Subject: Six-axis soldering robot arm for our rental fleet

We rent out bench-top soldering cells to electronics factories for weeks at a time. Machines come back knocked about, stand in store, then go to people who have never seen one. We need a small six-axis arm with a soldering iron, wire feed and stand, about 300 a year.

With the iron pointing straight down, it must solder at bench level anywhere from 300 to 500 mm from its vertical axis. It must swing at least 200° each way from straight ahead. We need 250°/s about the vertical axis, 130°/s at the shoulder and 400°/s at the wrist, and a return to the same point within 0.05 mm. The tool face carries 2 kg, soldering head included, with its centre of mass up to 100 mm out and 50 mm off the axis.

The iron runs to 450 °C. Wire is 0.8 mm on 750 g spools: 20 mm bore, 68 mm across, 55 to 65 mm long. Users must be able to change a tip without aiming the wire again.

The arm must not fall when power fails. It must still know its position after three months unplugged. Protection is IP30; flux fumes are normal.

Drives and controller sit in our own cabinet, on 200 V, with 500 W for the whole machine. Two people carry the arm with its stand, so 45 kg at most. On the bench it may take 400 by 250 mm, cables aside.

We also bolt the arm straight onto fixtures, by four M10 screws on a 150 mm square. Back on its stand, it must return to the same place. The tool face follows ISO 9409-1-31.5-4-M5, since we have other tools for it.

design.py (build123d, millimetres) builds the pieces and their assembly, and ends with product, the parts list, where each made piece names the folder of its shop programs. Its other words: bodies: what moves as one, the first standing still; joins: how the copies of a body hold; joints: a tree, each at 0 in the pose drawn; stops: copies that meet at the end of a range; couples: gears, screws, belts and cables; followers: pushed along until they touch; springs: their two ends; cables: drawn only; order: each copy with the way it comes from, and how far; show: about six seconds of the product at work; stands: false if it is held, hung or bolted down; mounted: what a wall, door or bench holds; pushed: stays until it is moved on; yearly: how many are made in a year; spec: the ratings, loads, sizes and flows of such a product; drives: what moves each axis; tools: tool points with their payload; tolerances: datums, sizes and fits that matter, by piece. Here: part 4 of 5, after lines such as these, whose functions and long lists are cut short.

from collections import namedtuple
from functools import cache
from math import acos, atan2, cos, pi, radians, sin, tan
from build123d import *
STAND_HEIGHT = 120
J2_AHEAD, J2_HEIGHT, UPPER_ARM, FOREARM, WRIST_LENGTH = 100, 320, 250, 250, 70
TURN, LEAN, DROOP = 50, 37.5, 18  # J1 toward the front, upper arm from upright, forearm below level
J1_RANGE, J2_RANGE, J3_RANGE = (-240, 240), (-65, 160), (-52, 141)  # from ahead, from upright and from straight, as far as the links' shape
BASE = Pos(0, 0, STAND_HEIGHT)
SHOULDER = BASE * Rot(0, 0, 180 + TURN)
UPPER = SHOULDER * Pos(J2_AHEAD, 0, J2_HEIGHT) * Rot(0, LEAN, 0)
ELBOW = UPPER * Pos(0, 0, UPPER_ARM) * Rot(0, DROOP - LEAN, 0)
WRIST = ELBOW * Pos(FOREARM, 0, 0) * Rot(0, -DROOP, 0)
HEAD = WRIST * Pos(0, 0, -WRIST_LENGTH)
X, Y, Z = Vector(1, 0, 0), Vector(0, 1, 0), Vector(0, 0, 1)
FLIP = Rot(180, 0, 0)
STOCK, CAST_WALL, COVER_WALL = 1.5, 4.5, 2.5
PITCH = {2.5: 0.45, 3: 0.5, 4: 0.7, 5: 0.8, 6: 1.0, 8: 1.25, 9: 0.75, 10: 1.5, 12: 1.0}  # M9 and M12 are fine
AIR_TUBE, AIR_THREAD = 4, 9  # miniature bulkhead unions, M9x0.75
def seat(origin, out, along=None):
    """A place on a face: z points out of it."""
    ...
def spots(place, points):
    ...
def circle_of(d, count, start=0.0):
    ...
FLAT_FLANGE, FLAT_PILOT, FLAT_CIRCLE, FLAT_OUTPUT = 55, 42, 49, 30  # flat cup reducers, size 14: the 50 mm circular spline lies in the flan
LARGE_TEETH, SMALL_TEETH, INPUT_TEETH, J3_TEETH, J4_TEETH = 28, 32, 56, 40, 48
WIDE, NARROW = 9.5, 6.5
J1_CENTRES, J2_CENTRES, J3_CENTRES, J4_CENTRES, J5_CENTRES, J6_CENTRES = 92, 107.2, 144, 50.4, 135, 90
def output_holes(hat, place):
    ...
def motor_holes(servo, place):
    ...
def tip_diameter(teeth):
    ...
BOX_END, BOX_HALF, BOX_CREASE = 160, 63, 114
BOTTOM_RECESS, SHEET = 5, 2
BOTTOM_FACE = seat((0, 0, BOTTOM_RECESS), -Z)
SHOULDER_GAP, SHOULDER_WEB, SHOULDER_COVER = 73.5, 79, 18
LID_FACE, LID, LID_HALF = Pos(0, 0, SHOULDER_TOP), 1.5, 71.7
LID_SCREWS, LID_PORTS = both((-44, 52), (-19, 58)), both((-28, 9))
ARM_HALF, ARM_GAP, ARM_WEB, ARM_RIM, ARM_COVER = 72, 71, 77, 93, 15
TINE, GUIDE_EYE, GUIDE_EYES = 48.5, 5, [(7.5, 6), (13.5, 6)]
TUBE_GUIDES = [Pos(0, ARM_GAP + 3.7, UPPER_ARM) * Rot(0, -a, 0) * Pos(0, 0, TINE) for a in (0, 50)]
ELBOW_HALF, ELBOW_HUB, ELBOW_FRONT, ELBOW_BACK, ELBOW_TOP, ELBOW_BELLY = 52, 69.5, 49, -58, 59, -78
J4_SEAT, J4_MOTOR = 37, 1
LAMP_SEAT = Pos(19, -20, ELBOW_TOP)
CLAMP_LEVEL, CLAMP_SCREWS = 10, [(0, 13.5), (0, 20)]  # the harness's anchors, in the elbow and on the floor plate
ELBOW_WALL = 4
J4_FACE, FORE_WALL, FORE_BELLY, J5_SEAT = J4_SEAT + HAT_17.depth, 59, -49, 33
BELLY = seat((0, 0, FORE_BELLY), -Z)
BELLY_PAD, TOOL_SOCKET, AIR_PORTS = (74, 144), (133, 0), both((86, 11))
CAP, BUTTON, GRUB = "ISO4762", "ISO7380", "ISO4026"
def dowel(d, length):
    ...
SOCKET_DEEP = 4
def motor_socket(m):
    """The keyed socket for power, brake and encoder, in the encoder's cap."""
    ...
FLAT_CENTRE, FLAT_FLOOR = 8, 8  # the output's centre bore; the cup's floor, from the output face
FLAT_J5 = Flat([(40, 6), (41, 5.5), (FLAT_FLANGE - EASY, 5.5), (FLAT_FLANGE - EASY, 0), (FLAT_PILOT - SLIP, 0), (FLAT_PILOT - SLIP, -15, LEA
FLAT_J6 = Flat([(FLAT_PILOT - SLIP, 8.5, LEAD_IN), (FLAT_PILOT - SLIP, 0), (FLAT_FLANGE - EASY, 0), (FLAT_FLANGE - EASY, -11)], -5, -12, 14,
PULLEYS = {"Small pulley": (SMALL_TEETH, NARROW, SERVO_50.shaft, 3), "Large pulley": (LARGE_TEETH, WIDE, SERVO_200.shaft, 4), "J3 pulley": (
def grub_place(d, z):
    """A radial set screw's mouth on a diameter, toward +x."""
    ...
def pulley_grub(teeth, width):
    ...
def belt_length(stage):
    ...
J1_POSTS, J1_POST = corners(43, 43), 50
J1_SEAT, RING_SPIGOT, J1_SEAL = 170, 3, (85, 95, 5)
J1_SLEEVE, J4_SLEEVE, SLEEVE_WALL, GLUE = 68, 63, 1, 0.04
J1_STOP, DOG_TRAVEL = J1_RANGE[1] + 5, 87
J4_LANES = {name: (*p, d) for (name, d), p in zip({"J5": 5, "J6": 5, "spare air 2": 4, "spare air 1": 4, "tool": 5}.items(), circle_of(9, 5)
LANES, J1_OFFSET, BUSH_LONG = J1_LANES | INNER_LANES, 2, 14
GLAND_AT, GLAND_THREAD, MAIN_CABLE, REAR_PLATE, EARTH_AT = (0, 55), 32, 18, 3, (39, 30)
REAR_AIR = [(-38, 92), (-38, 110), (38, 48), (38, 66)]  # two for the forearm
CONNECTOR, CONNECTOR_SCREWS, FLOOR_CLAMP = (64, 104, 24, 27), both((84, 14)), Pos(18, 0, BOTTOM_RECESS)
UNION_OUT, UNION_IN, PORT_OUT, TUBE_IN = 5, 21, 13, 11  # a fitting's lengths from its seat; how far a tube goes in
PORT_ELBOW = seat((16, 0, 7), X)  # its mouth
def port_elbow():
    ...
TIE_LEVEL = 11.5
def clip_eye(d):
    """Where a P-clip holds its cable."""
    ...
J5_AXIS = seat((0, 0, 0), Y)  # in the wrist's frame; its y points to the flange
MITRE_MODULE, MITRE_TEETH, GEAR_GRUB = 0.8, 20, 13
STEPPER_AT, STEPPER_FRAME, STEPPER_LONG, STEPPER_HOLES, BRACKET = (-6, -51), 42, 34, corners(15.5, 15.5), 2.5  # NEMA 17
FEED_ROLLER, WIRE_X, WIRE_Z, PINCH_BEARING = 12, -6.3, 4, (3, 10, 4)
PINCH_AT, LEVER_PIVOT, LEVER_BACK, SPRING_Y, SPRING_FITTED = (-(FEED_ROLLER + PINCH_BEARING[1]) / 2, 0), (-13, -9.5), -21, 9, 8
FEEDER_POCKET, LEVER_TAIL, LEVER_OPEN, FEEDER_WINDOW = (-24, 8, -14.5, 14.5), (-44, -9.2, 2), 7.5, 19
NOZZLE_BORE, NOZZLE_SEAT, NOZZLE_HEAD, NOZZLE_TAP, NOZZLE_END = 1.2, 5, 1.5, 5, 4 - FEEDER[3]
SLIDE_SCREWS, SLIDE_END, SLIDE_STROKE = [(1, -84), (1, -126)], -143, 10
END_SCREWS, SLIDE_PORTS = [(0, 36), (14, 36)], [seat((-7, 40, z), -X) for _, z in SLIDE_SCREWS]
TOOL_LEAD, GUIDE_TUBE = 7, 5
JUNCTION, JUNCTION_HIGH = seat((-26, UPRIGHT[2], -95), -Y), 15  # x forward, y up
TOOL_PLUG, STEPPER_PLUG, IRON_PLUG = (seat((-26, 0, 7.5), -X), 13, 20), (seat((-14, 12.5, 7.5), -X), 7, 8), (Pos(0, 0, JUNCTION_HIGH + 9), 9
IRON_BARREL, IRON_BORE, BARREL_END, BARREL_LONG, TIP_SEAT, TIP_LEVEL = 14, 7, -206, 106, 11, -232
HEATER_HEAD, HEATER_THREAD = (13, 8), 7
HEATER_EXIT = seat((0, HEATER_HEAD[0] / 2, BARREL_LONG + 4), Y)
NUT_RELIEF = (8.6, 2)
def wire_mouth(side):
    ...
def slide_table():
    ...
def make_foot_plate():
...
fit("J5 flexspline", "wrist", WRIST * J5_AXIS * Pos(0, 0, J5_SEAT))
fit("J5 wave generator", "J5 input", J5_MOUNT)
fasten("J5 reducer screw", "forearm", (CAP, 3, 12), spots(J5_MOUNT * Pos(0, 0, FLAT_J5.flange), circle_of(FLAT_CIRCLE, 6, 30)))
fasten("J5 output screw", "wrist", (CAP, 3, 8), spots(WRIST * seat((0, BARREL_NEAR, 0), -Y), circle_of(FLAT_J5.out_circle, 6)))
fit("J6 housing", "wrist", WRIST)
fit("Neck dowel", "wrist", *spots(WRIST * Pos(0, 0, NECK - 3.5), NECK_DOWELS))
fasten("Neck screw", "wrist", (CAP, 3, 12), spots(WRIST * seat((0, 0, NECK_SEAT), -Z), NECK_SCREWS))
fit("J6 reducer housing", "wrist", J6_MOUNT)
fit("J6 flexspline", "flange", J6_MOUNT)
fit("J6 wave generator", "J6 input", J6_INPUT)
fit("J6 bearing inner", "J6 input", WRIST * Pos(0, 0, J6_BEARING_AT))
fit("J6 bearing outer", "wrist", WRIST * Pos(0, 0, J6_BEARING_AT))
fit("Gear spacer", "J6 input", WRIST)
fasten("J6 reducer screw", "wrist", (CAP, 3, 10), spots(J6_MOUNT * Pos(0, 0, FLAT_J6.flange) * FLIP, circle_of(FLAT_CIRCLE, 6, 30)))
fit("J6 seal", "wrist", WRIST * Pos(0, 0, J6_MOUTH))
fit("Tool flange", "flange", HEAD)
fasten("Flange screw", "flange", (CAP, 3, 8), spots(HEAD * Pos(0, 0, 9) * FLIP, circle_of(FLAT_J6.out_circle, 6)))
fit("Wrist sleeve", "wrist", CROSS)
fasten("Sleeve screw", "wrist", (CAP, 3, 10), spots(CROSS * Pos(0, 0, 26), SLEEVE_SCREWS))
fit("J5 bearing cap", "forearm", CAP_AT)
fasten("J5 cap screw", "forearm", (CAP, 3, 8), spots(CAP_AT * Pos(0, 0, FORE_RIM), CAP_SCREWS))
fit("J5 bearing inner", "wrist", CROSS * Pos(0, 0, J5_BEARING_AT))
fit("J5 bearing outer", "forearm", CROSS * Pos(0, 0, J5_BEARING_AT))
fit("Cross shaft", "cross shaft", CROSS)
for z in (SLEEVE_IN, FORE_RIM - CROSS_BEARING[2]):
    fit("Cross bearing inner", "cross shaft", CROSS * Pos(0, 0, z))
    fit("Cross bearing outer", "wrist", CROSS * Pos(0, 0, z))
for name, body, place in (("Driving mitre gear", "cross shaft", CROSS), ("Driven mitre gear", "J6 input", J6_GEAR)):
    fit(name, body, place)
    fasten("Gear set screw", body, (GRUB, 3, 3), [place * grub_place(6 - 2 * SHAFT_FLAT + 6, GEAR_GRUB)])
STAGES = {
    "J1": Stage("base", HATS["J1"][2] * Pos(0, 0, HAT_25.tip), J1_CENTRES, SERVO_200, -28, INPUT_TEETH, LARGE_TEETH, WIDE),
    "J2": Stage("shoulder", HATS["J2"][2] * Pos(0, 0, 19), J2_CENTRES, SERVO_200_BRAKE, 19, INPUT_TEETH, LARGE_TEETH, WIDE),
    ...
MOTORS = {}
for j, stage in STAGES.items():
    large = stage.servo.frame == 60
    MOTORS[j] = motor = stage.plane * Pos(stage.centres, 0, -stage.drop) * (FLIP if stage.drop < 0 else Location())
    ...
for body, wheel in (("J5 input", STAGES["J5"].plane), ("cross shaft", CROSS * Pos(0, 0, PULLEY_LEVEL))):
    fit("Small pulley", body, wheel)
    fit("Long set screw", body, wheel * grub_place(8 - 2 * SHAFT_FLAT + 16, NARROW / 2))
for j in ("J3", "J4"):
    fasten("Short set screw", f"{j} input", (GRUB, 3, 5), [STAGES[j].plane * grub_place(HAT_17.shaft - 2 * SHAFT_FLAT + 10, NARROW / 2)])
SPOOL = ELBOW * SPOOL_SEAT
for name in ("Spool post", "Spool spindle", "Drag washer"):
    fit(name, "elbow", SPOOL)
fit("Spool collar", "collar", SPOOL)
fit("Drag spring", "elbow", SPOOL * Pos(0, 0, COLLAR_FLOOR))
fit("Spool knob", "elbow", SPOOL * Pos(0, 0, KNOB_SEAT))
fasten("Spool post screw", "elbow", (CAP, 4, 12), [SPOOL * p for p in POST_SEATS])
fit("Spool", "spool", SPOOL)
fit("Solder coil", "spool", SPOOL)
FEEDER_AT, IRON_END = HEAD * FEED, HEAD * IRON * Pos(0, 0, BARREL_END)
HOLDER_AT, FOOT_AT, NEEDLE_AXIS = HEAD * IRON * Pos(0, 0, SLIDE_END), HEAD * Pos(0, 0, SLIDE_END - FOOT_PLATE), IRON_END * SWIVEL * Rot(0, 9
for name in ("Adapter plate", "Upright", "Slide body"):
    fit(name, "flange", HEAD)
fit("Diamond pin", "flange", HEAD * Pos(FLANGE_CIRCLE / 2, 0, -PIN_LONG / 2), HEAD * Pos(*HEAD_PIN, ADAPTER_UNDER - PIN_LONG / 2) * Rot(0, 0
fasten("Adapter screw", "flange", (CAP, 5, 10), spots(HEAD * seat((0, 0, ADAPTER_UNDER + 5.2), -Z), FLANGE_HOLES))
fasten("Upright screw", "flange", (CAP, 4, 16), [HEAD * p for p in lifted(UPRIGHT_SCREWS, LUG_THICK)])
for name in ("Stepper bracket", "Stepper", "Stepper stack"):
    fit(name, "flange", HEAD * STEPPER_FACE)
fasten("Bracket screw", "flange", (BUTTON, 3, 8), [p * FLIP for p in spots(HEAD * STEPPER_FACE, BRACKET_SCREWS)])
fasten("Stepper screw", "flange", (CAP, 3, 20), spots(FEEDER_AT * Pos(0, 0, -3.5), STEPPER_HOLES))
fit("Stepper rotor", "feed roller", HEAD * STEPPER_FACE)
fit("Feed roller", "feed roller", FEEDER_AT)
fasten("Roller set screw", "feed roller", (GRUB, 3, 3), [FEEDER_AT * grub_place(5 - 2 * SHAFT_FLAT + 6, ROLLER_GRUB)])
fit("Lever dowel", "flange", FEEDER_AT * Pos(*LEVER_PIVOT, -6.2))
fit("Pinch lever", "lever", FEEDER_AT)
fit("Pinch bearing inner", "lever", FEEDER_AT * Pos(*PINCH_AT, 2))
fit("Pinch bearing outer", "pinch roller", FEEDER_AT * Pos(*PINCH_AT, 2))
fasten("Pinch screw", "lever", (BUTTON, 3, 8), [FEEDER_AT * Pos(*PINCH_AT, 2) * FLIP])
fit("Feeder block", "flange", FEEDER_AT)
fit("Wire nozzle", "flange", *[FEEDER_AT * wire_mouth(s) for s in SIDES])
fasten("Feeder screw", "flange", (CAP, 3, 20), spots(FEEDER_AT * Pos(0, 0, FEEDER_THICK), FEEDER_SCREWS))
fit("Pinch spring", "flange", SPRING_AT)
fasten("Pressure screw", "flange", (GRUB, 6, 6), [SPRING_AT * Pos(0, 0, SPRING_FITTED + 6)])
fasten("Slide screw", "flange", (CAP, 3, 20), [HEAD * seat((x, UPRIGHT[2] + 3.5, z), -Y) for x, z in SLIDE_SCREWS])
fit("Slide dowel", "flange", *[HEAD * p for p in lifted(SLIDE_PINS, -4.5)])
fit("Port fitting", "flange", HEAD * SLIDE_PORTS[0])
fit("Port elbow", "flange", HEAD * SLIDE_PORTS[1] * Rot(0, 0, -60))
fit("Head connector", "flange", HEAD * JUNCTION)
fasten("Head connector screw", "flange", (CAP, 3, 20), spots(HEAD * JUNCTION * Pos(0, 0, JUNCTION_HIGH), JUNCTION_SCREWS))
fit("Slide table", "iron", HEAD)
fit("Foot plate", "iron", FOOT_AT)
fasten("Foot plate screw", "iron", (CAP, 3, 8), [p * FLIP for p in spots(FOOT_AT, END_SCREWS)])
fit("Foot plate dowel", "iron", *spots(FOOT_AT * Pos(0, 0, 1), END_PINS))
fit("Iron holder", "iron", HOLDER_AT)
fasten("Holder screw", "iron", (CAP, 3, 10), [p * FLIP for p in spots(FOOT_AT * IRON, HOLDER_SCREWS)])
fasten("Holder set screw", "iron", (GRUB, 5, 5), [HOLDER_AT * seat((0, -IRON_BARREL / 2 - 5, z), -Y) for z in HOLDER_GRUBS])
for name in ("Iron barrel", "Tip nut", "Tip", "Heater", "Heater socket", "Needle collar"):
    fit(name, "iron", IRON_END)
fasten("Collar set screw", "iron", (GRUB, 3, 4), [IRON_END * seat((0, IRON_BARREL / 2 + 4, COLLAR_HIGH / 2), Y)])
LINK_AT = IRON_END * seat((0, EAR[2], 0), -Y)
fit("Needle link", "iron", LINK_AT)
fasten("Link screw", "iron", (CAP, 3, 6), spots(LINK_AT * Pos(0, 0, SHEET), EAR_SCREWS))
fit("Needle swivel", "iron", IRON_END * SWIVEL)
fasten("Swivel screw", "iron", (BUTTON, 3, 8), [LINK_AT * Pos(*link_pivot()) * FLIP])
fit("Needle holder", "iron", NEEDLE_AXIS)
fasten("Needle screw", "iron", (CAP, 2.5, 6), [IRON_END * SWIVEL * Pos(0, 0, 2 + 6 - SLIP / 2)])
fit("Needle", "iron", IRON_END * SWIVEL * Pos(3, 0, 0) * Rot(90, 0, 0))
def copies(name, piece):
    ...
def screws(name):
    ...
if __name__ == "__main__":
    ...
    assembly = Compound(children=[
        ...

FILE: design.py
        *copies("Port elbow", port_elbow()),  # Port elbow
        *copies("Head connector", head_connector()),  # Head connector
        *screws("Head connector screw"),  # Head connector screw
        *copies("Slide table", slide_table()),  # Slide table
        *copies("Foot plate", make_foot_plate()),  # Foot plate
        *screws("Foot plate screw"),  # Foot plate screw
        *copies("Foot plate dowel", dowel(2, 6)),  # Foot plate dowel
        *copies("Iron holder", make_iron_holder()),  # Iron holder
        *screws("Holder screw"),  # Holder screw
        *screws("Holder set screw"),  # Holder set screw
        *copies("Iron barrel", make_iron_barrel()),  # Iron barrel
        *copies("Tip nut", make_tip_nut()),  # Tip nut
        *copies("Tip", tip()),  # Tip
        *copies("Heater", heater()),  # Heater
        *copies("Heater socket", heater_socket()),  # Heater socket
        *copies("Needle collar", make_needle_collar()),  # Needle collar
        *screws("Collar set screw"),  # Collar set screw
        *copies("Needle link", make_needle_link()),  # Needle link
        *screws("Link screw"),  # Link screw
        *copies("Needle swivel", make_needle_swivel()),  # Needle swivel
        *screws("Swivel screw"),  # Swivel screw
        *copies("Needle holder", make_needle_holder()),  # Needle holder
        *screws("Needle screw"),  # Needle screw
        *copies("Needle", make_needle()),  # Needle
    ])


# ---------------------------------------------------------------- the product
def at(place, *p):
    return [round(v, 3) for v in (place * Pos(*(p or (0, 0, 0)))).position]


def way(place, *d):
    return [round(v, 5) for v in ((place * Pos(*(d or (0, 0, 1)))).position - place.position).normalized()]


def named(name, body=None):
    return [f"{name}-{k + 1}" for k, (on, _) in enumerate(PLACES[name]) if body in (None, on)]


def one(name, body=None):
    return named(name, body)[0]


def place_of(copy):
    name, _, number = copy.rpartition("-")
    return PLACES[name][int(number) - 1][1]


def threads(places, d, depth, male=False, pitch=None):
    return [{"male": male, "d": d, "pitch": pitch or PITCH[d], "from": at(p), "to": at(p, 0, 0, -depth)} for p in places]


PAINT, SHELL, BRIGHT, ZINC = "#bcc6cf paint", "#b9c2ca plastic", "aluminium", "zinc steel"
CAST, ALU, STEEL, STAINLESS = "aluminium A356", "aluminium 6061-T6", "mild steel S235", "stainless steel 304"
MADE = [
    (CAST, PAINT, "Base, Shoulder, Upper arm, Elbow, Forearm"),
    ("ABS", SHELL, "Shoulder cover, Harness cover, Upper arm cover, Forearm cover, Elbow cover"),
    ("steel DC01", PAINT, "Shoulder lid"),
    ("steel DC01", "black paint", "Stand panel"),
    (STEEL, ZINC, "Bottom plate, Pad plate, J1 motor plate, J2 motor plate, Small motor plate, Stand top, Stand rail, Back rail, Stand leg, Stand foot"),
    (STEEL, PAINT, "Connector plate"),
    (STEEL, "blackened steel", "Stepper bracket"),
    (ALU, BRIGHT, "J1 ring, Turntable, J2 hub, J3 hub, J5 bearing cap, Wrist barrel, J5 ring, J6 housing"),
    (ALU, BRIGHT, "Adapter plate, Upright, Feeder block, Pinch lever, Foot plate, Iron holder"),
    ("stainless steel 303", "stainless steel", "Wrist sleeve, Cross shaft, Gear spacer, Tool flange, Spool post, Spool spindle, Spool collar, Spool knob, Feed roller, Iron barrel, Tip nut, Needle collar, Needle swivel"),
    (STAINLESS, "stainless steel", "J1 sleeve, J4 sleeve, Needle link, Needle, Drag spring"),
    ("spring steel", "steel", "Pinch spring"),
    ("steel C45", "blackened steel", "Stop dog"),
    ("brass C360", "bronze", "Needle holder, Wire nozzle"),
    ("FR4", "green plastic", "Battery board"),
]
pieces = {name: {"folder": name.lower().replace(" ", "_"), "material": material, "finish": finish} for material, finish, names in MADE for name in names.split(", ")}
pieces["Iron barrel"]["threads"] = threads([FLIP], 10, 8, pitch=1) + threads([Pos(0, 0, BARREL_LONG)], 12, HEATER_THREAD + 2)
pieces["Tip nut"]["threads"] = threads([Pos(0, 0, 6)], 10, 6 - NUT_RELIEF[1], True, 1)
pieces["Spool spindle"]["threads"] = threads([Pos(0, 0, POST_TOP - 2.5)], 8, 9.5, True) + threads([Pos(0, 0, SPINDLE_TOP)], 8, SPINDLE_TOP - KNOB_SEAT - 2.5, True)
pieces["Spool post"]["threads"] = threads([Pos(0, 0, POST_TOP)], 8, POST_TOP)
pieces["Spool knob"]["threads"] = threads([Pos(0, 0, KNOB_HIGH)], 8, KNOB_HIGH)
# Screws that carry a link or a drive are class 12.9, and locked, as are the set screws but those on the hot iron; the others are stainless.
# The reducers' M3 screws take 1.4 N m (2.4 kN, two thirds of what 5 mm of cast thread bears), their M4 screws 3 N m.
# At J2 friction then holds 179 N m at the output and 181 at the ring, and the spring pins alone 279 and 378; the brake gives 263 at the most
CARRYING = ("Foot bolt", "Stand screw", "Post screw", "Neck screw", "Flange screw", "Sleeve screw", "Adapter screw", "Upright screw")
for name, (standard, size, length) in SCREWS.items():
    strong = name in CARRYING or name[0] == "J"
    grade = " 12.9" * strong + " with thread lock" * (strong or standard == GRUB and PLACES[name][0][0] != "iron")
    pieces[name] = {"bought": f"{standard} M{size}x{length}{grade}", "finish": "blackened steel" if strong else "stainless steel"}
pieces["Earth nut"] = {"bought": "ISO4032 M4"}
pieces["Foot washer"] = {"bought": "ISO7089 M10"}


def buy(name, what, grams, finish="steel", material="steel", **more):
    pieces[name] = {"bought": what, "grams": grams, "finish": finish, "material": material, **more}


for j, size, ratio, grams in (("J1", 25, 50, 1800), ("J2", 20, 100, 1000), ("J3", 17, 80, 780), ("J4", 17, 50, 780)):
    hat = HATS[j][0]
    what = f"strain wave reducer SHG-{size}-{ratio}, size {size}, {ratio}:1, hollow hat unit with crossed roller bearing and seals"
    what += f", {hat.ring} x {hat.length:g}" + ", four pin holes in each flange" * (j == "J2")
    buy(f"{j} flexspline", what, round(0.4 * grams))
    buy(f"{j} circular spline", what, round(0.42 * grams), threads=threads(output_holes(hat, seat((0, 0, -hat.depth), -Z)), hat.screw, 11))
    buy(f"{j} wave generator", what, round(0.18 * grams), threads=threads(spots(Pos(0, 0, hat.tip), circle_of(hat.shaft_circle, 4)), 3, 8) if hat.shaft_circle else [])
for j, flat, ratio, pilot, grams in (("J5", FLAT_J5, 80, "output", 150), ("J6", FLAT_J6, 50, "input", 170)):
    what = (f"strain wave reducer, size 14, {ratio}:1, CSD-14-{ratio}-2A set housed as a flat unit {FLAT_FLANGE} x {flat.outside[0][1] - flat.face:g} with crossed roller bearing and seals, "
            f"pilot {FLAT_PILOT} on the {pilot} side, output holes on {flat.out_circle}, input shaft {flat.shaft} x {flat.tip - flat.outside[0][1]:g}")
    what += f", centre bore {FLAT_CENTRE} through the output" * (flat.centre_deep == FLAT_FLOOR)
    buy(f"{j} reducer housing", what, grams, "#55585c paint")
    buy(f"{j} flexspline", what, 70, threads=threads(spots(seat((0, 0, flat.face), -Z), circle_of(flat.out_circle, 6)), 3, 7))
    buy(f"{j} wave generator", what, 50)
for j, watts, torque, brake, grams in (("J1", 200, 0.64, 0, 850), ("J2", 200, 0.64, 1.3, 1300), ("J3", 150, 0.48, 0.48, 770), ("J4", 100, 0.32, 0, 420), ("J5", 50, 0.16, 0.32, 500), ("J6", 50, 0.16, 0, 320)):
    stage = STAGES[j]
    what = f"{j} AC servo motor {watts} W 200 V, {torque} N m, 6000 rpm, tapped flange, 17-bit absolute encoder" + (f", 24 V brake {brake} N m" if brake else "")
    buy(f"{j} motor", what, round(0.78 * grams), "black paint", threads=threads(motor_holes(stage.servo, Location()), 4, 8))
    buy(f"{j} rotor", what, round(0.22 * grams))
    buy(f"{j} belt", f"timing belt {belt_length(stage)}-3GT-{stage.width - 0.5:g}, 3 mm pitch, glass cord", 8, "black rubber", "rubber")
for (name, (teeth, width, shaft, grub)), grams in zip(PULLEYS.items(), (12, 10, 12, 21)):
    buy(name, f"timing pulley 3GT, {teeth} teeth, for a {width - 0.5:g} mm belt, one flange, bore {shaft} H7, tapped M{grub}", grams, BRIGHT, "aluminium", threads=threads([pulley_grub(teeth, width)], grub, (tip_diameter(teeth) - shaft) / 2))
for j, grams in (("J1", 33), ("J2", 42)):
    buy(f"{j} pulley", f"timing pulley 3GT, {INPUT_TEETH} teeth, for a {WIDE - 0.5:g} mm belt, one flange, stepped bore {HATS[j][0].shaft} H7, four holes on {HATS[j][0].shaft_circle}", grams, BRIGHT, "aluminium")
for name, number, grams in (("J2", "6811 (55 x 72 x 9)", 83), ("J3", "6810 (50 x 65 x 7)", 52), ("J5", "6805 (25 x 37 x 7)", 22), ("J6", "626 (6 x 19 x 6)", 8), ("Cross", "686 (6 x 13 x 5), radial clearance MC5", 3)):
    buy(f"{name} bearing inner", f"sealed ball bearing {number}", round(0.4 * grams))
    buy(f"{name} bearing outer", f"sealed ball bearing {number}", round(0.6 * grams))
pieces |= {f"Pinch bearing {ring}": {"bought": "BEARING 623"} for ring in ("inner", "outer")}
pieces |= {f"{name} dowel": {"bought": f"ISO2338 {size}"} for name, size in (("Neck", "3x8"), ("Lever", "3x16"), ("Slide", "3x8"), ("Foot plate", "2x6"), ("Foot", "6x16"))}
pieces["Board standoff"] = {"bought": "STANDOFF M3x8"}
for name in ("Driving mitre gear", "Driven mitre gear"):
    buy(name, f"{name.lower()}, module 0.8, 20 teeth, hardened, bore 6", 9, threads=threads([grub_place(12, GEAR_GRUB)], 3, 3))
buy("J1 seal", "radial lip seal 85 x 95 x 5, NBR", 9, "black rubber", "rubber NBR")
buy("J6 seal", "radial lip seal 45 x 55 x 4, NBR", 4, "black rubber", "rubber NBR")
buy("Cable gland", "cable gland M32x1.5 with strain relief", 30, "black plastic", "PA6", threads=threads([Location()], GLAND_THREAD, 10, True, 1.5))
buy("Gland nut", "gland lock nut M32x1.5", 5, "black plastic", "PA6", threads=threads([Pos(0, 0, 6)], GLAND_THREAD, 6, pitch=1.5))
buy("Air fitting", "miniature push-in bulkhead union M9x0.75 for 4 mm tube", 7, "nickel", "brass", threads=threads([Location()], AIR_THREAD, 16, True))
for name, what in (("Port fitting", "fitting"), ("Port elbow", "swivel elbow")):
    buy(name, f"push-in {what} M5 with gasket and 0.2 mm orifice, for 4 mm tube", 4, "nickel", "brass", threads=threads([Location()], 5, 3.5, True))
buy("Access plug", "push-in blanking plug for a 6.4 mm hole", 0.2, SHELL, "TPE")
buy("Motor post", "hexagon spacer M5x50, male and female", 18, ZINC, threads=threads([Location()], 5, 8, True) + threads([Pos(0, 0, J1_POST)], 5, 10))
buy("Tool plug", "push-pull socket M12x1 with keyed angled plug, 10 pins of 2.5 A and earthed shell", 14, "black plastic", "PA6", threads=threads([Location()], 12, 8, True))
buy("Lamp", "LED indicator lamp M8, 24 V 0.3 W", 4, "black plastic", "PA6", threads=threads([Location()], 8, 12, True))
buy("Lamp lens", "LED indicator lamp M8, 24 V 0.3 W", 1, "#c0201c plastic", "PC")
buy("Spool", "spool of solder wire 0.8 mm, 750 g", 30, "#0f8a55 plastic", "PP")
buy("Solder coil", "spool of solder wire 0.8 mm, 750 g", 750, "tin", "tin")
STEPPER, SLIDE = "stepper motor NEMA 17, 24 V 1.2 A, 0.28 N m", "compact air slide cylinder, bore 6, stroke 10, with ball guide and stops"
buy("Stepper", STEPPER, 70, BRIGHT, "aluminium", threads=threads(spots(Location(), STEPPER_HOLES), 3, 6.5))
buy("Stepper stack", STEPPER, 105, "black paint")
buy("Stepper rotor", STEPPER, 50)
buy("Slide body", SLIDE, 60, BRIGHT, "aluminium", threads=threads([seat((x, 32, z), -Y) for x, z in SLIDE_SCREWS], 3, 9) + threads(SLIDE_PORTS, 5, 5))
buy("Slide table", SLIDE, 45, threads=threads([seat((x, y, SLIDE_END), -Z) for x, y in END_SCREWS], 3, 5))
buy("Diamond pin", "diamond locating pin 5 x 12, hardened", 1.5)
buy("Foot diamond pin", "diamond locating pin 6 x 16, hardened", 3)
buy("Toothed washer", "toothed lock washer DIN 6797 A 4.3", 0.2, ZINC)
buy("Earth tag", "crimp ring terminal M4 for 2.5 mm2", 0.5, "tin", "copper")
buy("Harness connector", "keyed multipole connector pair with latch, 72 pins, 250 V 7 A", 55, "black plastic", "PA6", threads=threads(spots(BOTTOM_FACE, CONNECTOR_SCREWS), 3, 7.5))
for j, bundle in (("J1", 16), ("J4", 11)):  # the harness is degreased where they grip it; it fills 90% of their free bore
    inside = HATS[j][0].sleeve - 2 * SLEEVE_WALL
    buy(f"{j} harness bush", f"split rubber clamping bush for a {inside} mm bore, free bore {bundle}", 3 if j == "J1" else 2, "black rubber", "rubber NBR")
    buy(f"{j} sleeve guard", f"open snap bushing with rounded mouth for a {inside} mm bore", 1, "white plastic", "PA6")
    buy(f"{j} harness clamp", f"screw-down strap clamp with rubber cushion and two M3 inserts, closes to {bundle} mm", 5, "black plastic", "PA6", threads=threads(spots(FLIP * Rot(0, 0, 180), CLAMP_SCREWS), 3, 6.5))
for name in ("J2 ring pin", "J2 output pin"):
    buy(name, "slotted spring pin ISO 8752 3 x 12", 0.4)
buy("Union nut", "lock nut M9x0.75 for a bulkhead union", 1, "nickel", "brass", threads=threads([Pos(0, 0, 2.5)], AIR_THREAD, 2.5))
buy("Air tube guide", "twin guide with closed eyes for 4 mm tube, M3", 0.8, SHELL, "PA6")
buy("Tube tie", "cable tie 4.8 mm", 0.5, "white plastic", "PA6")
buy("Harness tie", "screw-down cable saddle M3 with tie", 2, "white plastic", "PA6")
buy("Drag washer", "thrust washer 20 x 24 x 1, PTFE", 0.3, "white plastic", "PTFE")
buy("Head connector", "junction block with earthed metal shell and three keyed screw-locking plugs with strain relief: M12 of 10 pins and earth, to 5 pins for the iron and 4 for the feeder", 32, "nickel", "zinc")
buy("Guide tube clip", "P-clip for 5 mm tube, M4", 1, "black plastic", "PA6")
IRON_CARTRIDGE = "soldering cartridge 24 V 100 W, 6.5 mm, iron-plated and tinned 1 mm point, heater and thermocouple embedded in the tip, earthed sheath"
buy("Tip", IRON_CARTRIDGE, 4, "#4a4b4e paint", "copper")
buy("Heater", IRON_CARTRIDGE, 11, "stainless steel", "stainless steel")
buy("Heater socket", "socket for a 6.5 mm soldering cartridge, M12x1, spring contacts in ceramic for heater pair, thermocouple pair and earth, five leads with strain relief", 8, "stainless steel", "stainless steel", threads=threads([Pos(0, 0, BARREL_LONG)], 12, HEATER_THREAD, True))

bodies = {"base": []}
for name, fitted in PLACES.items():
    for k, (body, _) in enumerate(fitted):
        bodies.setdefault(body, []).append(f"{name}-{k + 1}")


def hinge(name, on, moves, place, span=None, **more):
    return {"name": name, "type": "hinge", "on": on, "moves": moves, "at": at(place), "axis": way(place), **({"range": span} if span else {}), **more}


# Ranges count from the pose as drawn, and are the arm's own; J2, J3 and J5 are positive forward and down.
# The head's outside lines are long enough for all of J5 with a quarter turn of J4 and of J6 each way: the controller's user limits while the head is fitted.
# It also keeps J3 under 130 degrees while J4 is rolled by more than 3, and J5 within 112 while J6 turns the adapter plate's corners toward the forearm
BENT, PITCHED = 90 + DROOP - LEAN, 90 - DROOP
joints = [
    hinge("J1", "base", "shoulder", SHOULDER * Pos(0, 0, J1_SEAT), [a - TURN for a in J1_RANGE]),
    hinge("J2", "shoulder", "upper arm", UPPER * J5_AXIS, [a - LEAN for a in J2_RANGE]),
    hinge("J3", "upper arm", "elbow", ELBOW * J5_AXIS, [a - BENT for a in J3_RANGE]),
    hinge("J4", "elbow", "forearm", ELBOW * seat((J4_SEAT, 0, 0), X), [-200, 200]),
    hinge("J5", "forearm", "wrist", WRIST * J5_AXIS, [-120 - PITCHED, 120 - PITCHED]),
    hinge("J6", "wrist", "flange", J6_MOUNT, [-360, 360]),
    *[hinge(f"{j} input", STAGES[j].body, f"{j} input", place_of(f"{j} wave generator-1")) for j in ("J1", "J2", "J3", "J4", "J5")],
    hinge("J6 input", "wrist", "J6 input", J6_MOUNT),
    hinge("cross shaft", "wrist", "cross shaft", CROSS * Pos(0, 0, 28)),
    *[hinge(f"{j} rotor", stage.body, f"{j} rotor", stage.plane * Pos(stage.centres, 0, -stage.drop)) for j, stage in STAGES.items()],
    hinge("stop dog", "base", "stop dog", DOG_AT, [-DOG_TRAVEL, DOG_TRAVEL]),
    hinge("spool", "elbow", "spool", SPOOL * Pos(0, 0, SPOOL_LOW)),
    {"name": "collar", "type": "slide", "on": "elbow", "moves": "collar", "at": at(SPOOL, 0, 0, COLLAR_FLOOR - 1), "axis": way(SPOOL), "range": [0, COLLAR_LIFT]},
    hinge("feed", "flange", "feed roller", FEEDER_AT),
    hinge("pinch", "flange", "lever", FEEDER_AT * Pos(*LEVER_PIVOT, 5), [0, LEVER_OPEN]),
    hinge("pinch roller", "lever", "pinch roller", FEEDER_AT * Pos(*PINCH_AT, WIRE_Z)),
    {"name": "iron", "type": "slide", "on": "flange", "moves": "iron", "at": at(HEAD, 1, 50, -112), "axis": [0, 0, -1], "range": [0, SLIDE_STROKE]},
]

# A hat unit's circular spline turns with its input, by one more than its nominal ratio, a cup unit's flexspline against it; the J1 and J4 inputs point away from their joints' axes
couples = [{"follows": f"{j} input", "drive": j, "ratio": ratio, "between": [f"{j} wave generator-1", f"{j} {output}-1"], "unit": True} for j, ratio, output in (("J1", -51, "circular spline"), ("J2", 101, "circular spline"), ("J3", 81, "circular spline"), ("J4", -51, "circular spline"), ("J5", -80, "flexspline"), ("J6", -50, "flexspline"))]
couples.append({"follows": "cross shaft", "drive": "J6 input", "ratio": 1, "between": ["Driving mitre gear-1", "Driven mitre gear-1"]})
for j, stage in STAGES.items():
    shaft = "cross shaft" if j == "J6" else f"{j} input"
    wheels = [one("Large pulley" if stage.width == WIDE else "Small pulley", f"{j} rotor"), f"{j} pulley-1" if j < "J5" else one("Small pulley", shaft)]
    couples.append({"follows": f"{j} rotor", "drive": shaft, "between": wheels, "belt": f"{j} belt-1"})

couples.append({"follows": "pinch roller", "drive": "feed", "between": ["Pinch bearing outer-1", "Feed roller-1"], "friction": True})

joins = [[leg, other, "weld"] for k, leg in enumerate(named("Stand leg")) for other in ("Stand foot-1", f"Stand rail-{k // 2 + 1}")]
joins += [["Back rail-1", rail, "weld"] for rail in named("Stand rail")]
for name, seat_of in (("Access plug", "Forearm"), ("Wire nozzle", "Feeder block"), ("Slide dowel", "Upright"), ("Foot plate dowel", "Foot plate"), ("Foot dowel", "Stand top"), ("Foot diamond pin", "Stand top"),
                      ("J2 ring pin", "Shoulder"), ("J2 ring pin", "J2 flexspline"), ("J2 output pin", "Upper arm"), ("J2 output pin", "J2 circular spline")):
    joins += [[copy, one(seat_of), "press"] for copy in named(name)]
joins += [["Diamond pin-2", "Upright-1", "press"]]
joins += [[standoff, "Connector plate-1", "press"] for standoff in named("Board standoff")]
joins += [[pin, "Wrist barrel-1", "press"] for pin in named("Neck dowel")]
joins += [[ring, "Cross shaft-1", "press"] for ring in named("Cross bearing inner")]
joins += [[f"{a}-1", f"{b}-1", how] for a, b, how in (
    ("J1 seal", "J1 ring", "press"), ("J6 seal", "J6 housing", "press"), ("J1 sleeve", "J1 circular spline", "glue"), ("J4 sleeve", "J4 circular spline", "glue"),
    ("J1 harness bush", "J1 sleeve", "press"), ("J4 harness bush", "J4 sleeve", "press"),
    ("J1 sleeve guard", "J1 sleeve", "press"), ("J4 sleeve guard", "J4 sleeve", "press"),
    # Each support bearing has one ring pressed against a shoulder; the other slides
    ("J2 bearing outer", "Upper arm", "press"), ("J3 bearing outer", "Elbow", "press"), ("J5 bearing outer", "J5 bearing cap", "press"), ("J6 bearing inner", "J6 wave generator", "press"),
    ("Diamond pin", "Adapter plate", "press"), ("Lever dowel", "Upright", "press"), ("Heater", "Heater socket", "press"),
    ("Needle", "Needle holder", "solder"), ("Lamp lens", "Lamp", "glue"),
    ("Spool spindle", "Spool post", "glue"),  # thread lock, so that it stays when the knob comes off
)]


def put(what, travel=40, sense=1, along=None):
    """Copies, or all of a piece's, come in along the z axis of their place, or of another."""
    names = [c for w in what.split(", ") for c in ([w] if w[0] == "@" or w.rpartition("-")[2].isdigit() else named(w))]
    return {"put": names, "from": way(along or place_of(names[0]), 0, 0, sense), "travel": travel}


def first(what):
    return {"put": put(what)["put"]}


def group(name, *steps):
    return {"group": name, "steps": list(steps)}


def reducer(j):
    return f"{j} flexspline, {j} circular spline, {j} wave generator" if j < "J5" else f"{j} reducer housing, {j} flexspline, {j} wave generator"


def motor_unit(j, travel):
    """Motor, plate and pulley are built on the bench, set in, screwed down, and the belt is laid on."""
    stage, rotor, large = STAGES[j], f"{j} rotor", STAGES[j].width == WIDE
    base = f"{j} motor plate-1" if large else f"Small motor plate-{int(j[1]) - 2}"
    return [
        group(f"{j} motor unit", first(f"{j} motor, {j} rotor"), put(base), put(f"{j} motor screw"), put(one("Large pulley" if large else "Small pulley", rotor), 30, 1, MOTORS[j]), put(one("Large set screw" if large else "Long set screw", rotor))),
        put(f"@{j} motor unit", travel, 1, stage.plane),
        put("Post screw", 130) if j == "J1" else put(f"{j} plate screw", 90),
        {"put": [f"{j} belt-1"], "in_place": "wound"},  # an endless belt, laid on slack before the plate is drawn back
    ]


def far_side(j):
    return [*[put("J2 output pin", 180)] * (j == "J2"), put(f"{j} output screw", 180), put(f"{j} bearing inner, {j} bearing outer", 50), put(f"{j} hub", 50), put(f"{j} hub screw")]


def earth_stud(k):
    return [put(f"{name}-{k}", 15) for name in ("Earth screw", "Toothed washer", "Earth tag", "Earth nut")]


def cover(name, copy):
    count = len(PLACES[f"{name} screw"]) // len(PLACES[name])
    return [put(f"{name}-{copy + 1}"), put(", ".join(named(f"{name} screw")[copy * count:(copy + 1) * count]))]


FORWARD = ELBOW * seat((0, 0, 0), X)
order = [
    first("Stand foot"), put("Stand leg"), put("Stand rail"), put("Back rail"), put("Stand top"), put("Stand screw"), put("Stand panel"), put("Panel screw"), put("Foot dowel, Foot diamond pin", 20),
    group("J1 gear", first("J1 ring"), put(reducer("J1"), 60), put("J1 reducer screw"), put("J1 seal"), put("J1 sleeve", 80, -1), put("J1 harness bush", 30, -1), put("J1 pulley"), put("J1 pulley screw"), put("J1 sleeve guard", 15), put("Motor post")),
    group("rear panel", first("Connector plate"), put("Board standoff", 20, -1), put("Battery board"), put("Board screw"), put("Cable gland"), put("Gland nut"), put(", ".join(named("Air fitting", "base"))), *earth_stud(3)),
    group("floor", first("Bottom plate"), put("Harness connector", 20), put("Connector screw"), put("J1 harness clamp", 20), put("Floor clamp screw")),
    group("column", first("Base"), *earth_stud(1), *earth_stud(2), put("@J1 gear", 80, 1, BASE), put("J1 ring screw"), *motor_unit("J1", 170), put("@rear panel", 60, 1, REAR_OUTSIDE), put("Rear screw"), put("@floor", 40, 1, BASE * BOTTOM_FACE), put("Bottom screw"), put("Pad plate"), put("Pad screw")),
    put("@column", 40, 1, BASE), put("Foot washer"), put("Foot bolt"),
    put("Stop dog", 15), put("Turntable"), put("Turntable screw"), put("Shoulder"), put("J1 output screw", 120),
    group("lid", first("Shoulder lid"), put(", ".join(named("Air fitting", "shoulder")), 25), put("Union nut", 25)), put("@lid", 30, 1, SHOULDER), put("Lid screw", 15),
    group("arm case", first("Upper arm"), put("Gauge plug", 12), *[put(f"{name}-{k}", 15) for k in (1, 2) for name in ("Air tube guide", "Tube guide screw")]), put("@arm case", 140, 1, UPPER),
    group("J2 gear", first(reducer("J2")), put("J2 pulley"), put("J2 pulley screw")), put("@J2 gear", 60, 1, STAGES["J2"].plane), put("J2 ring pin"), put("J2 reducer screw"), *far_side("J2"), *motor_unit("J2", 150),
    group("elbow case", first("Elbow"), put("M4 boss screw, M5 boss screw", 12), put("Guide tube clip", 12), put("Guide clip screw", 12)), put("@elbow case", 160, 1, UPPER),
    group("J3 gear", first(reducer("J3")), put("J3 pulley"), put(one("Short set screw", "J3 input"))), put("@J3 gear", 60, 1, STAGES["J3"].plane), put("J3 reducer screw"), *far_side("J3"), *motor_unit("J3", 160),
    group("J4 gear", first(reducer("J4")), put("J4 sleeve", 70, -1), put("J4 harness bush", 30), put("J4 pulley"), put("J4 sleeve guard", 15), put(one("Short set screw", "J4 input"))), put("@J4 gear", 130, 1, STAGES["J4"].plane), put("J4 reducer screw", 110), *motor_unit("J4", 90),
    put("J4 harness clamp", 30, -1, FORWARD), put("Elbow clamp screw", 60),
    put("Forearm", 30, 1, FORWARD), put("J4 output screw", 240), put("Access plug", 110),
    put(", ".join(named("Air fitting", "forearm")), 25), put("Tool plug", 20),
    group("wrist", first("Wrist barrel"), put("Neck dowel", 20, -1), put("J6 housing", 30, -1), put("Neck screw", 50), put("J5 ring", 30)),
    put("@wrist", 90, 1, FORWARD),
    group("J5 gear", first(reducer("J5")), put(one("Small pulley", "J5 input")), put(one("Long set screw", "J5 input"))), put("@J5 gear", 50, 1, J5_MOUNT), put("J5 reducer screw"), put("J5 output screw", 70),
    group("J6 gear", first(reducer("J6")), put("J6 bearing inner, J6 bearing outer"), put("Gear spacer"), put("Driven mitre gear", 30, -1), put(one("Gear set screw", "J6 input"))),
    put("@J6 gear", 70, -1, WRIST), put("J6 reducer screw"), put("J6 seal", 40, -1), put("Tool flange", 30, -1), put("Flange screw"),
    # The pulley's bearing is pressed onto the bare shaft by its inner ring, and slides into the sleeve; a flat ram presses the gear's on until it meets the sleeve, with shaft and sleeve on one stepped anvil
    group("cross spindle", first("Cross shaft"), put("Cross bearing inner-2, Cross bearing outer-2", 40, -1)),
    group("cross drive", first("Wrist sleeve"), put("@cross spindle", 50, 1, CROSS), put("Cross bearing inner-1, Cross bearing outer-1", 20, -1), put("Driving mitre gear", 30, -1), put(one("Gear set screw", "cross shaft"))),
    group("J5 support", first("J5 bearing cap"), put("J5 bearing inner, J5 bearing outer", 40, -1)),
    put("@cross drive", 60, 1, CROSS), put("Sleeve screw"), put("@J5 support", 30, 1, CROSS), put("J5 cap screw"), put(one("Small pulley", "cross shaft")), put(one("Long set screw", "cross shaft"), 20),
    *motor_unit("J5", 110), *motor_unit("J6", 90), put("Lamp, Lamp lens"), put("Harness tie"), put("Tie screw"),
    *[step for name in ("Shoulder cover", "Harness cover", "Upper arm cover", "Forearm cover", "Elbow cover") for copy in range(len(PLACES[name])) for step in cover(name, copy)],
    put("Spool post"), put("Spool post screw"), put("Spool spindle"), put("Drag washer", 100), put("Spool, Solder coil", 100), put("Spool collar"), put("Drag spring"), put("Spool knob"),
    group("adapter", first("Adapter plate"), put("Diamond pin-1")), put("@adapter", 20, -1, HEAD), put("Adapter screw"),
    group("pinch lever", first("Pinch lever"), put("Pinch bearing inner, Pinch bearing outer", 20, -1), put("Pinch screw")),
    group("feeder case", first("Feeder block"), put("Wire nozzle-1", 25), put("Wire nozzle-2", 25)),
    group("needle guide", first("Needle swivel"), put("Needle holder", 20), put("Needle screw", 12), put("Needle", 20, -1, NEEDLE_AXIS)),
    group("iron", first("Foot plate"), put("Iron holder"), put("Holder screw"), put("Iron barrel", 130, -1), put("Holder set screw"), put("Needle collar", 30, -1), put("Collar set screw"), put("Heater socket", 20), put("Tip nut", 20, -1),
          put("Needle link"), put("Link screw"), put("@needle guide", 20, 1, LINK_AT), put("Swivel screw"), put("Foot plate dowel", 15)),
    group("head", first("Upright"), put("Diamond pin-2"), put("Stepper bracket", 20, -1), put("Bracket screw"), put("Stepper, Stepper stack, Stepper rotor", 50, -1), put("Stepper screw"), put("Feed roller"), put("Roller set screw", 20), put("Lever dowel"),
          put("@pinch lever", 30, 1, FEEDER_AT), put("@feeder case", 30, 1, FEEDER_AT), put("Feeder screw"), put("Pinch spring", 30), put("Pressure screw"),
          put("Slide dowel", 15), put("Slide body, Slide table", 30, -1, FEEDER_AT), put("Slide screw"), put("Port fitting, Port elbow", 20), put("Head connector"), put("Head connector screw"), put("@iron", 70, -1, HEAD), put("Foot plate screw", 30)),
    put("@head", 20, -1, HEAD), put("Upright screw"), put("Tip, Heater", 140, -1), {"put": ["Tube tie-1"], "in_place": "tied"},
]

# ---------------------------------------------------------------- cables and tubes
# The controller stands in a cabinet of its own. Its two-channel stop opens the contactors before all six amplifiers and before the rail for heater, feeder and valve:
#   the brakes drop on J2, J3 and J5, the other amplifiers short their motors' phases, the iron cools, and the valve's spring lifts it off the work.
#   Braked by its brake alone, J2 sees 175 N m at the most, under the 191 that its reducer bears for a moment.
# Rails, each fused in the cabinet, all through the gland: 200 V three-phase from one amplifier an axis (J1, J2: 1.6 A, 4.8 A peak; J3: 1.4 A, 4.2 A; J4: 0.9 A, 2.7 A; J5, J6: 0.6 A, 1.8 A);
#   24 V 2 A for brakes and lamp; 24 V 6 A for heater and feeder; 5 V 1 A for the encoders.
# The battery board gives the encoders 3.6 V while the cabinet is off: by a feed and a return to J1's plug, and five feeds and a return to the arm's half of the connector,
#   which may so be parted without loss of the zeros. A pair from its monitor plug joins the main cable, so that the controller warns of a low cell.
# J1 to J6 motors: one lead each, ending in the motor's keyed socket: three phases and earth (J1, J2: 0.75 mm2; others 0.3 mm2), which also earths the link,
#   the encoder's supply, battery and RS-485 pairs (0.13 mm2), and on J2, J3 and J5 a pair from that amplifier's brake output.
# Inside the arm a lead has no jacket: its fine-stranded ETFE cores lie greased and loose in a braid, and slide on each other as a joint twists them.
# Heater (4.2 A, two pins a pole) with its thermocouple and the tip's earth, and feeder motor (1.2 A a phase): the tool lead, from the soldering controller,
#   which cuts the heater when it overheats or its sensor breaks. It ends in the head connector, whose shell earths the upright;
#   from there five leads (heater pair, thermocouple pair, earth) cross the slide to the iron's socket, and one lead of four cores goes to the feeder motor.
# Lamp: a pair from the output that shows drive power. Connector: 59 cores, six screens and the battery's six cores take 71 of its 72 pins.
# Earth: 2.5 mm2 from the gland to its own stud in the base, and from a second stud to the rear plate's.
# Air: two tubes from a spring-return 5/2 valve in the cabinet pass the rear plate and the shoulder's lid to the iron's slide; two spare lines end under the forearm.
#   5 bar lifts the iron; a regulator sets the down stroke to 1 bar, which with the iron's weight and the seals' drag puts about 3 N on the joint.
BLACK, PALE, BLUE = "black rubber", "#a9adb0 plastic", "#1636c8 plastic"


def on(body, frame, *points):
    return [(body, (frame * Pos(*p)).position) for p in points]


def leaving(body, place, straight, inside=0.0):
    """Out of a socket or fitting, along its axis."""
    return on(body, place, (0, 0, -inside), (0, 0, straight))


def pushed_in(body, fitting, mouth, straight):
    """A tube's end in a push-in fitting, whose mouth lies so far before its seat, or behind it."""
    return leaving(body, fitting * Pos(0, 0, mouth) * (FLIP if mouth < 0 else Location()), straight, TUBE_IN)


def from_tag(k, straight):
    return leaving("base", place_of(f"Earth tag-{k}") * seat((-8, 0, 2), -X), straight)


def cable(d, finish, points):
    return {"d": d, "finish": finish, "through": [[body, [round(v, 2) for v in p], [round(v, 4) for v in heading.normalized()]] for body, p, heading in points]}


def bent(d, finish, corners, loose=False):
    """Straight from corner to corner, each rounded to a little over three diameters, or in a loose line as widely as its legs allow."""
    points = [(*corners[0], corners[1][1] - corners[0][1])]
    room = [(b - a).length / (2 if 0 < k < len(corners) - 2 else 1) for k, ((_, a), (_, b)) in enumerate(zip(corners, corners[1:]))]
    for k, ((_, before), (body, p), (_, after)) in enumerate(zip(corners, corners[1:], corners[2:])):
        into, out = (p - before).normalized(), (after - p).normalized()
        half = radians(into.get_angle(out)) / 2
        radius = (min(room[k:k + 2]) - 1.1) / tan(half) if loose else 3.25 * d
        arc = [(body, p - into * radius * tan(half), into), (body, p + (out - into).normalized() * radius * (1 / cos(half) - 1), into + out), (body, p + out * radius * tan(half), out)]
        points += [q for q in (arc if half > 0.3 else arc[::2]) if (q[1] - points[-1][1]).length > 1]
    return cable(d, finish, points + [(*corners[-1], corners[-1][1] - corners[-2][1])])


def hung(d, finish, points):
    """A free loop through points, which may bring their own headings; the first and the last two give its way out of the fittings."""
    legs = [(b[1] - a[1]).normalized() for a, b in zip(points, points[1:])]
    headings = legs[:1] * 2 + [a + b for a, b in zip(legs[1:-2], legs[2:-1])] + legs[-1:] * 2
    return cable(d, finish, [(*p, heading)[:3] for p, heading in zip(points, headings)])


# From the J1 sleeve to the far side of the elbow: body, frame, corner, and the way the leads lie side by side
SHOULDER_RUN, ARM_RUN = SHOULDER_WEB + STOCK + TIE_LEVEL, ARM_WEB + STOCK + TIE_LEVEL
TRUNK = [
    ("shoulder", SHOULDER, (J1_OFFSET, 0, J1_BUSH_AT - 4), Y), ("shoulder", SHOULDER, (J1_OFFSET, 0, 202), Y),
    ("shoulder", SHOULDER, (-39, -2, 229), (-1, 1, 1)), ("shoulder", SHOULDER, (-26, -54, 238), (-1, 0, 3)), ("shoulder", SHOULDER, (16, -56, 244), (-1, 0, 2)),
    ("shoulder", SHOULDER, (32, -SHOULDER_RUN, 259), (-1, 0, 1)), ("shoulder", SHOULDER, (J2_AHEAD, -SHOULDER_RUN, J2_HEIGHT), (-1, 0, 1)),
    ("upper arm", UPPER, (0, -34, 0), -X), ("upper arm", UPPER, (0, -52, 92), -X), ("upper arm", UPPER, (0, -ARM_RUN, 116), -X), ("upper arm", UPPER, (0, -ARM_RUN, UPPER_ARM), -X),
    ("elbow", ELBOW, (0, -38, 0), -Z),
]
# In the base every lead and tube of the rear plate has a service loop, so that the plate draws off 60 mm with all plugs mated, and 25 mm still to spare
SERVICE_LOOP = [(BOX_END, 0, GLAND_AT[1]), (134, 0, GLAND_AT[1]), (134, -48, 65), (134, -48, 17), (134, 0, 17), (CONNECTOR[1], 0, 17)]
# From the connector through the floor's clamp, and in a loose bow to the bush in the J1 sleeve: J1 twists these 265 mm, of which 105 are slack
FLOOR_RUN = BOTTOM_RECESS + CLAMP_LEVEL
J1_BOW = [(CONNECTOR[0], 0, FLOOR_RUN), (-60, 0, FLOOR_RUN), (-60, 0, 82), (-J1_OFFSET, 0, 82), (-J1_OFFSET, 0, J1_BUSH_AT)]
# From the elbow's clamp, round behind the J4 pulley to the bush in the J4 sleeve: J4 twists these 200 mm, of which 80 are slack
J4_BOW = [(-30, ELBOW_WALL - ELBOW_HALF + CLAMP_LEVEL, 0), (-88, ELBOW_WALL - ELBOW_HALF + CLAMP_LEVEL, 0), (-88, 0, 0), (J4_BUSH_AT + BUSH_LONG, 0, 0)]


def alongside(body, frame, centres, across, lane):
    """One lead's corners in a bundle that bends without twist; across: the way its lanes lie at the start."""
    centres = [Vector(p) for p in centres]
    legs = [(b - a).normalized() for a, b in zip(centres, centres[1:])]
    offset, corners = across * lane[0] + across.cross(legs[0]) * lane[1], []
    for centre, into, out in zip(centres, legs[:1] + legs, legs + legs[-1:]):
        mitre = offset - into * (offset.dot(out) / (1 + into.dot(out)))
        corners += on(body, frame, centre + mitre)
        offset = mitre - out * mitre.dot(out)
    return corners


def in_lane(route, lane):
    """One lead's corners, in its lane (across, deep) of the harness."""
    centres = [(frame * Pos(*p)).position for _, frame, p, _ in route]
    legs = [(b - a).normalized() for a, b in zip(centres, centres[1:])]
    corners = []
    for (body, frame, _, side), centre, into, out in zip(route, centres, legs[:1] + legs, legs + legs[-1:]):
        across = Vector(way(frame, *side))
        corners.append((body, centre + across * lane[0] + across.cross(into + out).normalized() * lane[1]))
    return corners


def through_j1(name, leaves=None):
    """A lead from the connector up to the corner of the trunk at which it leaves."""
    return alongside("base", BASE, J1_BOW, -Y, LANES[name])[:-1] + in_lane(TRUNK, LANES[name])[:leaves]


def through_j4(name, straight):
    """Its way on through the J4 sleeve, and so far beyond."""
    y, z, _ = J4_LANES[name]
    return alongside("elbow", ELBOW, J4_BOW, -Y, (y, -z))[:-1] + on("forearm", ELBOW, (J4_BOW[-1][0] + straight, y, z))


def to_motor(j, straight):
    return leaving(STAGES[j].body, place_of(f"{j} motor-1") * motor_socket(STAGES[j].servo), straight, SOCKET_DEEP)[::-1]


def from_rear(k, name, turn, level, down):
    """An air line from its fitting: forward beside the J1 motor to its turn, back at another level, and down into its lane before the floor's clamp."""
    (y, z), (across, deep, _) = REAR_AIR[k], LANES[name]
    way_in = on("base", BASE, (turn, y, min(z, 100)), (turn, y, level), (down, y, level), (down, -across, FLOOR_RUN - deep))
    return pushed_in("base", REAR_OUTSIDE * Pos(y, z), -UNION_IN, 12)[:1 + (z > 100)] + way_in


def from_plug(plug, straight, offset=Location()):
    return leaving("flange", offset * HEAD * JUNCTION * plug[0], straight)


def over_tine(eye):
    """An air tube's way through both guides, rearward."""
    y, z = GUIDE_EYES[eye]
    between = Pos(0, TUBE_GUIDES[0].position.Y, UPPER_ARM) * Rot(0, -25, 0) * Pos(0, 0, TINE)
    return [point for place, run in zip((TUBE_GUIDES[0], between, TUBE_GUIDES[1]), ((4, -4), (0,), (4, -4))) for point in on("upper arm", UPPER * place, *[(x, y, z) for x in run])]


# Above the lid each air tube is a set coil of PA12, drawn out 35 mm here and 300 at the most. It pulls the slack back through the guides with 1 to 8 N
TUBE_COIL, TUBE_TURNS, TUBE_COIL_ENDS = 28, 6.75, (24, 86)


def coil_to_lid(x, y):
    """Down the coil, which stands off its fitting."""
    lid, r, (low, high) = SHOULDER * LID_FACE * Pos(x, y) * Rot(0, 0, 0 if y > 0 else 180), TUBE_COIL / 2, TUBE_COIL_ENDS
    steps, slope, bend = round(8 * TUBE_TURNS), (high - low) / (pi * TUBE_COIL * TUBE_TURNS), r * (1 - cos(pi / 4))
    turns = [((r + a, r + b, low + (high - low) * k / steps), (-b, a, r * slope)) for k, (a, b) in enumerate((circle_of(TUBE_COIL, 8, -90) * steps)[:steps + 1])]
    way_up = [((bend, 0, low - bend - 2), (1, 0, 1.1)), *turns, ((0, bend, high + bend + 2), (0, -1, 1.1)), ((0, 0, high + r + 2), (0, 0, 1))]
    return [("shoulder", (lid * Pos(*p)).position, -Vector(way(lid, *up))) for p, up in way_up[::-1]] + pushed_in("shoulder", lid * Pos(0, 0, LID), UNION_OUT, 1.5)[::-1]

# The harness's leads: colour, lane in the service loop, and way from the connector
RING = circle_of(11, 6, 30)
LEADS = {
    "J2": (BLACK, (0, 0), through_j1("J2", 2) + on("shoulder", SHOULDER, (-42, -12, 226)) + to_motor("J2", 30)),
    "J3": (BLACK, RING[0], through_j1("J3", 8) + on("upper arm", UPPER, (-13, -60, 70)) + to_motor("J3", 17)),
    "J4": (BLACK, RING[1], through_j1("J4", 11) + on("elbow", ELBOW, (0, -39, -8), (-18, -39, -J4_CENTRES)) + to_motor("J4", 20)),
    "J5": (BLACK, RING[2], through_j1("J5") + through_j4("J5", 10) + on("forearm", ELBOW, (93, -26, 35)) + to_motor("J5", 17)),
    "J6": (BLACK, RING[3], through_j1("J6") + through_j4("J6", 10) + on("forearm", ELBOW, (95, 12, 35)) + to_motor("J6", 17)),
    "tool": (BLACK, RING[5], through_j1("tool") + through_j4("tool", 8) + on("forearm", ELBOW, (92, 0, -24), (TOOL_SOCKET[0], 0, -24), (TOOL_SOCKET[0], 0, FORE_BELLY + 7))),
    **{name: (colour, (s, -4), through_j1(name, 11) + on("elbow", ELBOW, (0, -30 + s, 10 - s)) + leaving("elbow", ELBOW * LAMP_SEAT * Pos(0, s) * FLIP, 18, -12)[::-1])
       for name, s, colour in (("lamp plus", 1, "red rubber"), ("lamp minus", -1, BLACK))},
}
BATTERY_PLUG, MONITOR_PLUG, EARTH = (BOX_END - 12, 0, 88), (BOX_END - 12, -18, 93), "#7fae2a rubber"
J1_LOOP = [(129, 0, 101), (129, -51, 101), (44, -51, 101), (44, -51, 41)]
# The leads that cross the slide: diameter, colour, and height in their flat loop
IRON_LEADS = [(1.6, "black glass fibre", 2.5), (1.6, "black glass fibre", 0.9), (1, "green glass fibre", -0.4), (1, "white glass fibre", -1.4), (1.4, "#7fae2a glass fibre", -2.6)]
cables = [
    bent(6, BLACK, on("base", BASE, (BOX_END, 0, GLAND_AT[1] + 7), (129, 0, GLAND_AT[1] + 7), *J1_LOOP) + to_motor("J1", 22)),
    *[bent(LANES[name][2], colour, alongside("base", BASE, SERVICE_LOOP, -Y, lane)) for name, (colour, lane, _) in LEADS.items()],
    *[bent(LANES[name][2], colour, corners) for name, (colour, _, corners) in LEADS.items()],
    *[bent(AIR_TUBE, BLUE, from_rear(k, name, *loop) + through_j1(name)[1:] + through_j4(name, 3) + pushed_in("forearm", ELBOW * BELLY * Pos(*port), -UNION_IN, 24)[::-1])
      for k, name, loop, port in zip((0, 1), ("spare air 1", "spare air 2"), ((-18, 62, 54), (-26, 54, 47)), AIR_PORTS[::-1])],
    *[bent(AIR_TUBE, BLUE, from_rear(k, name, *loop) + through_j1(name, 2)[1:] + on("shoulder", SHOULDER, (x - 4, y, 223)) + pushed_in("shoulder", SHOULDER * LID_FACE * Pos(x, y, LID), -UNION_IN, 10)[::-1])
      for k, name, loop, (x, y) in zip((2, 3), ("lid air 1", "lid air 2"), ((-26, 102, 46), (-18, 94, 38)), LID_PORTS)],
    bent(2.5, "red rubber", on("base", BASE, BATTERY_PLUG, (136, 0, 88), (136, 46, 84), (10, 46, 84), (10, 46, 30), (54, 30, 23), (54, 12, 23), (CONNECTOR[0], 12, 23))),
    bent(1.5, "red rubber", on("base", BASE, (BATTERY_PLUG[0], -3, BATTERY_PLUG[2]), (135, -3, BATTERY_PLUG[2]), (135, -55, 97), (49, -55, 97), (49, -55, 45)) + [(body, p + Vector(0, 0, 2.5)) for body, p in to_motor("J1", 26)]),
    bent(1.5, "red rubber", on("base", BASE, MONITOR_PLUG, (143, *MONITOR_PLUG[1:]), (143, -6, 63), (BOX_END - 3, -6, 63))),
    bent(2.5, EARTH, on("base", BASE, (BOX_END - 3, 9, 57), (146, 9, 57), (146, 50, 57), (62, 50, 57), (62, 55, 76)) + from_tag(1, 38)[::-1]),
    bent(2.5, EARTH, from_tag(2, 8.5) + on("base", BASE, (66, 54, 14), (66, 34, 14), (142, 30, 14)) + from_tag(3, 15)[::-1]),
    # To the cabinet: the main cable and the slide's two tubes. The blue tubes of the shop's air only pass the stand
    bent(MAIN_CABLE, BLACK, on("base", BASE, (BOX_END - 3, 0, GLAND_AT[1]), (247, 0, GLAND_AT[1]), (256, 0, 9 - STAND_HEIGHT), (256, 110, 9 - STAND_HEIGHT))),
    *[hung(AIR_TUBE, "#3c3c3e rubber", pushed_in("base", REAR_OUTSIDE * Pos(y, z), UNION_OUT, 7) + on("base", BASE, (210 + k, 26, 40 + 2 * k), (238 + k, 14, 2), (224 + k, 14, -80), (216 + k, 52, -118), (216 + k, 80, -118))) for k, (y, z) in zip((0, 4.2), REAR_AIR[2:])],
    *[hung(5, BLUE, on("base", BASE, (-58 - k, -56, -120), (-58 - k, -60, -108), (-40 - k, -108, -28 + k), (18, -110, -3 + k), (88, -110, -30 + k), (140, -114, -90 + k), (185, -116 + k, -117), (215, -116 + k, -117))) for k in (0, -5, -10)],
    # Head: the tool lead and the wire's guide tube bow out on the far side, and the heater's leads make a loop for the stroke
    bent(TOOL_LEAD, BLACK, on("forearm", place_of("Tool plug-1"), (19, 0, 6), (39, 0, 6)) + on("forearm", HEAD, (-96, 19, -3), (-246, -80, -46), (-212, -84, -102)) + from_plug(TOOL_PLUG, 24)[::-1], loose=True),
    *[hung(d, colour, from_plug(IRON_PLUG, 5, Pos(0, 0, z)) + on("flange", HEAD * Pos(0, 0, z), (-33, -27, -95)) + on("iron", HEAD * Pos(0, 0, z), (-27, -39, -94), (-14, -31, -95))
           + leaving("iron", Pos(0, 0, z) * IRON_END * HEATER_EXIT, 8)[::-1]) for d, colour, z in IRON_LEADS],
    bent(3, BLACK, from_plug(STEPPER_PLUG, 11) + on("flange", HEAD, (-51, 50, -86), (-18, 50, -86), (-18, 50, STEPPER_AT[1] - STEPPER_FRAME / 2))),
    # Solder wire, and its two tubes: PTFE of 1.2 mm bore, with M3 ends. The short one bows out behind the upright, so that it keeps a slack of 25 mm with the iron down
    hung(0.8, "tin", on("elbow", SPOOL, (0, -COIL / 2, 22), (8, -COIL / 2 - 1, 22)) + leaving("elbow", GUIDE_CLIP * clip_eye(GUIDE_TUBE), 10)[::-1]),
    bent(GUIDE_TUBE, BLACK, leaving("elbow", GUIDE_CLIP * clip_eye(GUIDE_TUBE) * FLIP, 23, 5) + on("forearm", ELBOW, (70, -82, 22), (102, -124, -34)) + on("forearm", HEAD, (-210, -124, -24))
         + on("flange", HEAD, (-46, -23, -12)) + leaving("flange", FEEDER_AT * wire_mouth(1), 19.5, -NOZZLE_HEAD)[::-1], loose=True),
    hung(3, PALE, leaving("flange", FEEDER_AT * wire_mouth(-1), 15, NOZZLE_TAP - NOZZLE_HEAD) + on("flange", HEAD, (-14, 7, -118), (-35, 1, -133)) + on("iron", HEAD, (-46, -2, -163), (-30, 28, -190))
         + leaving("iron", NEEDLE_AXIS * Pos(0, 0, 14), 2, 5)[::-1]),
    # Air for the slide: over the near tine, and down behind the upper arm to the lid
    *[hung(AIR_TUBE, PALE, leaving("flange", port, 1, TUBE_IN) + on("flange", HEAD, near) + on("forearm", ELBOW, middle) + on("upper arm", UPPER, front) + over_tine(k)
           + on("upper arm", UPPER, (-82, 70 + 5 * k, 212), (-128, 36 + 5 * k, 95)) + on("shoulder", SHOULDER, (-14, 6 + 5 * k, 424)) + coil_to_lid(*fitting))
      for k, port, near, middle, front, fitting in zip((1, 0), (place_of("Port fitting-1") * Pos(0, 0, PORT_OUT), place_of("Port elbow-1") * PORT_ELBOW), ((-56, 45, -70), (-33, 63, -79)), ((165, 72, -108), (158, 70, -67)), ((56, 88, 272), (50, 81, 296)), LID_PORTS)],
]


def fine(point, d, size="H7", position=0.05):
    return {"at": point, "d": d, "size": size, "position": position, "ra": 0.8}


def held_to(datums, *features):
    return {"general": "ISO 2768-mK", "datums": datums, "features": list(features)}
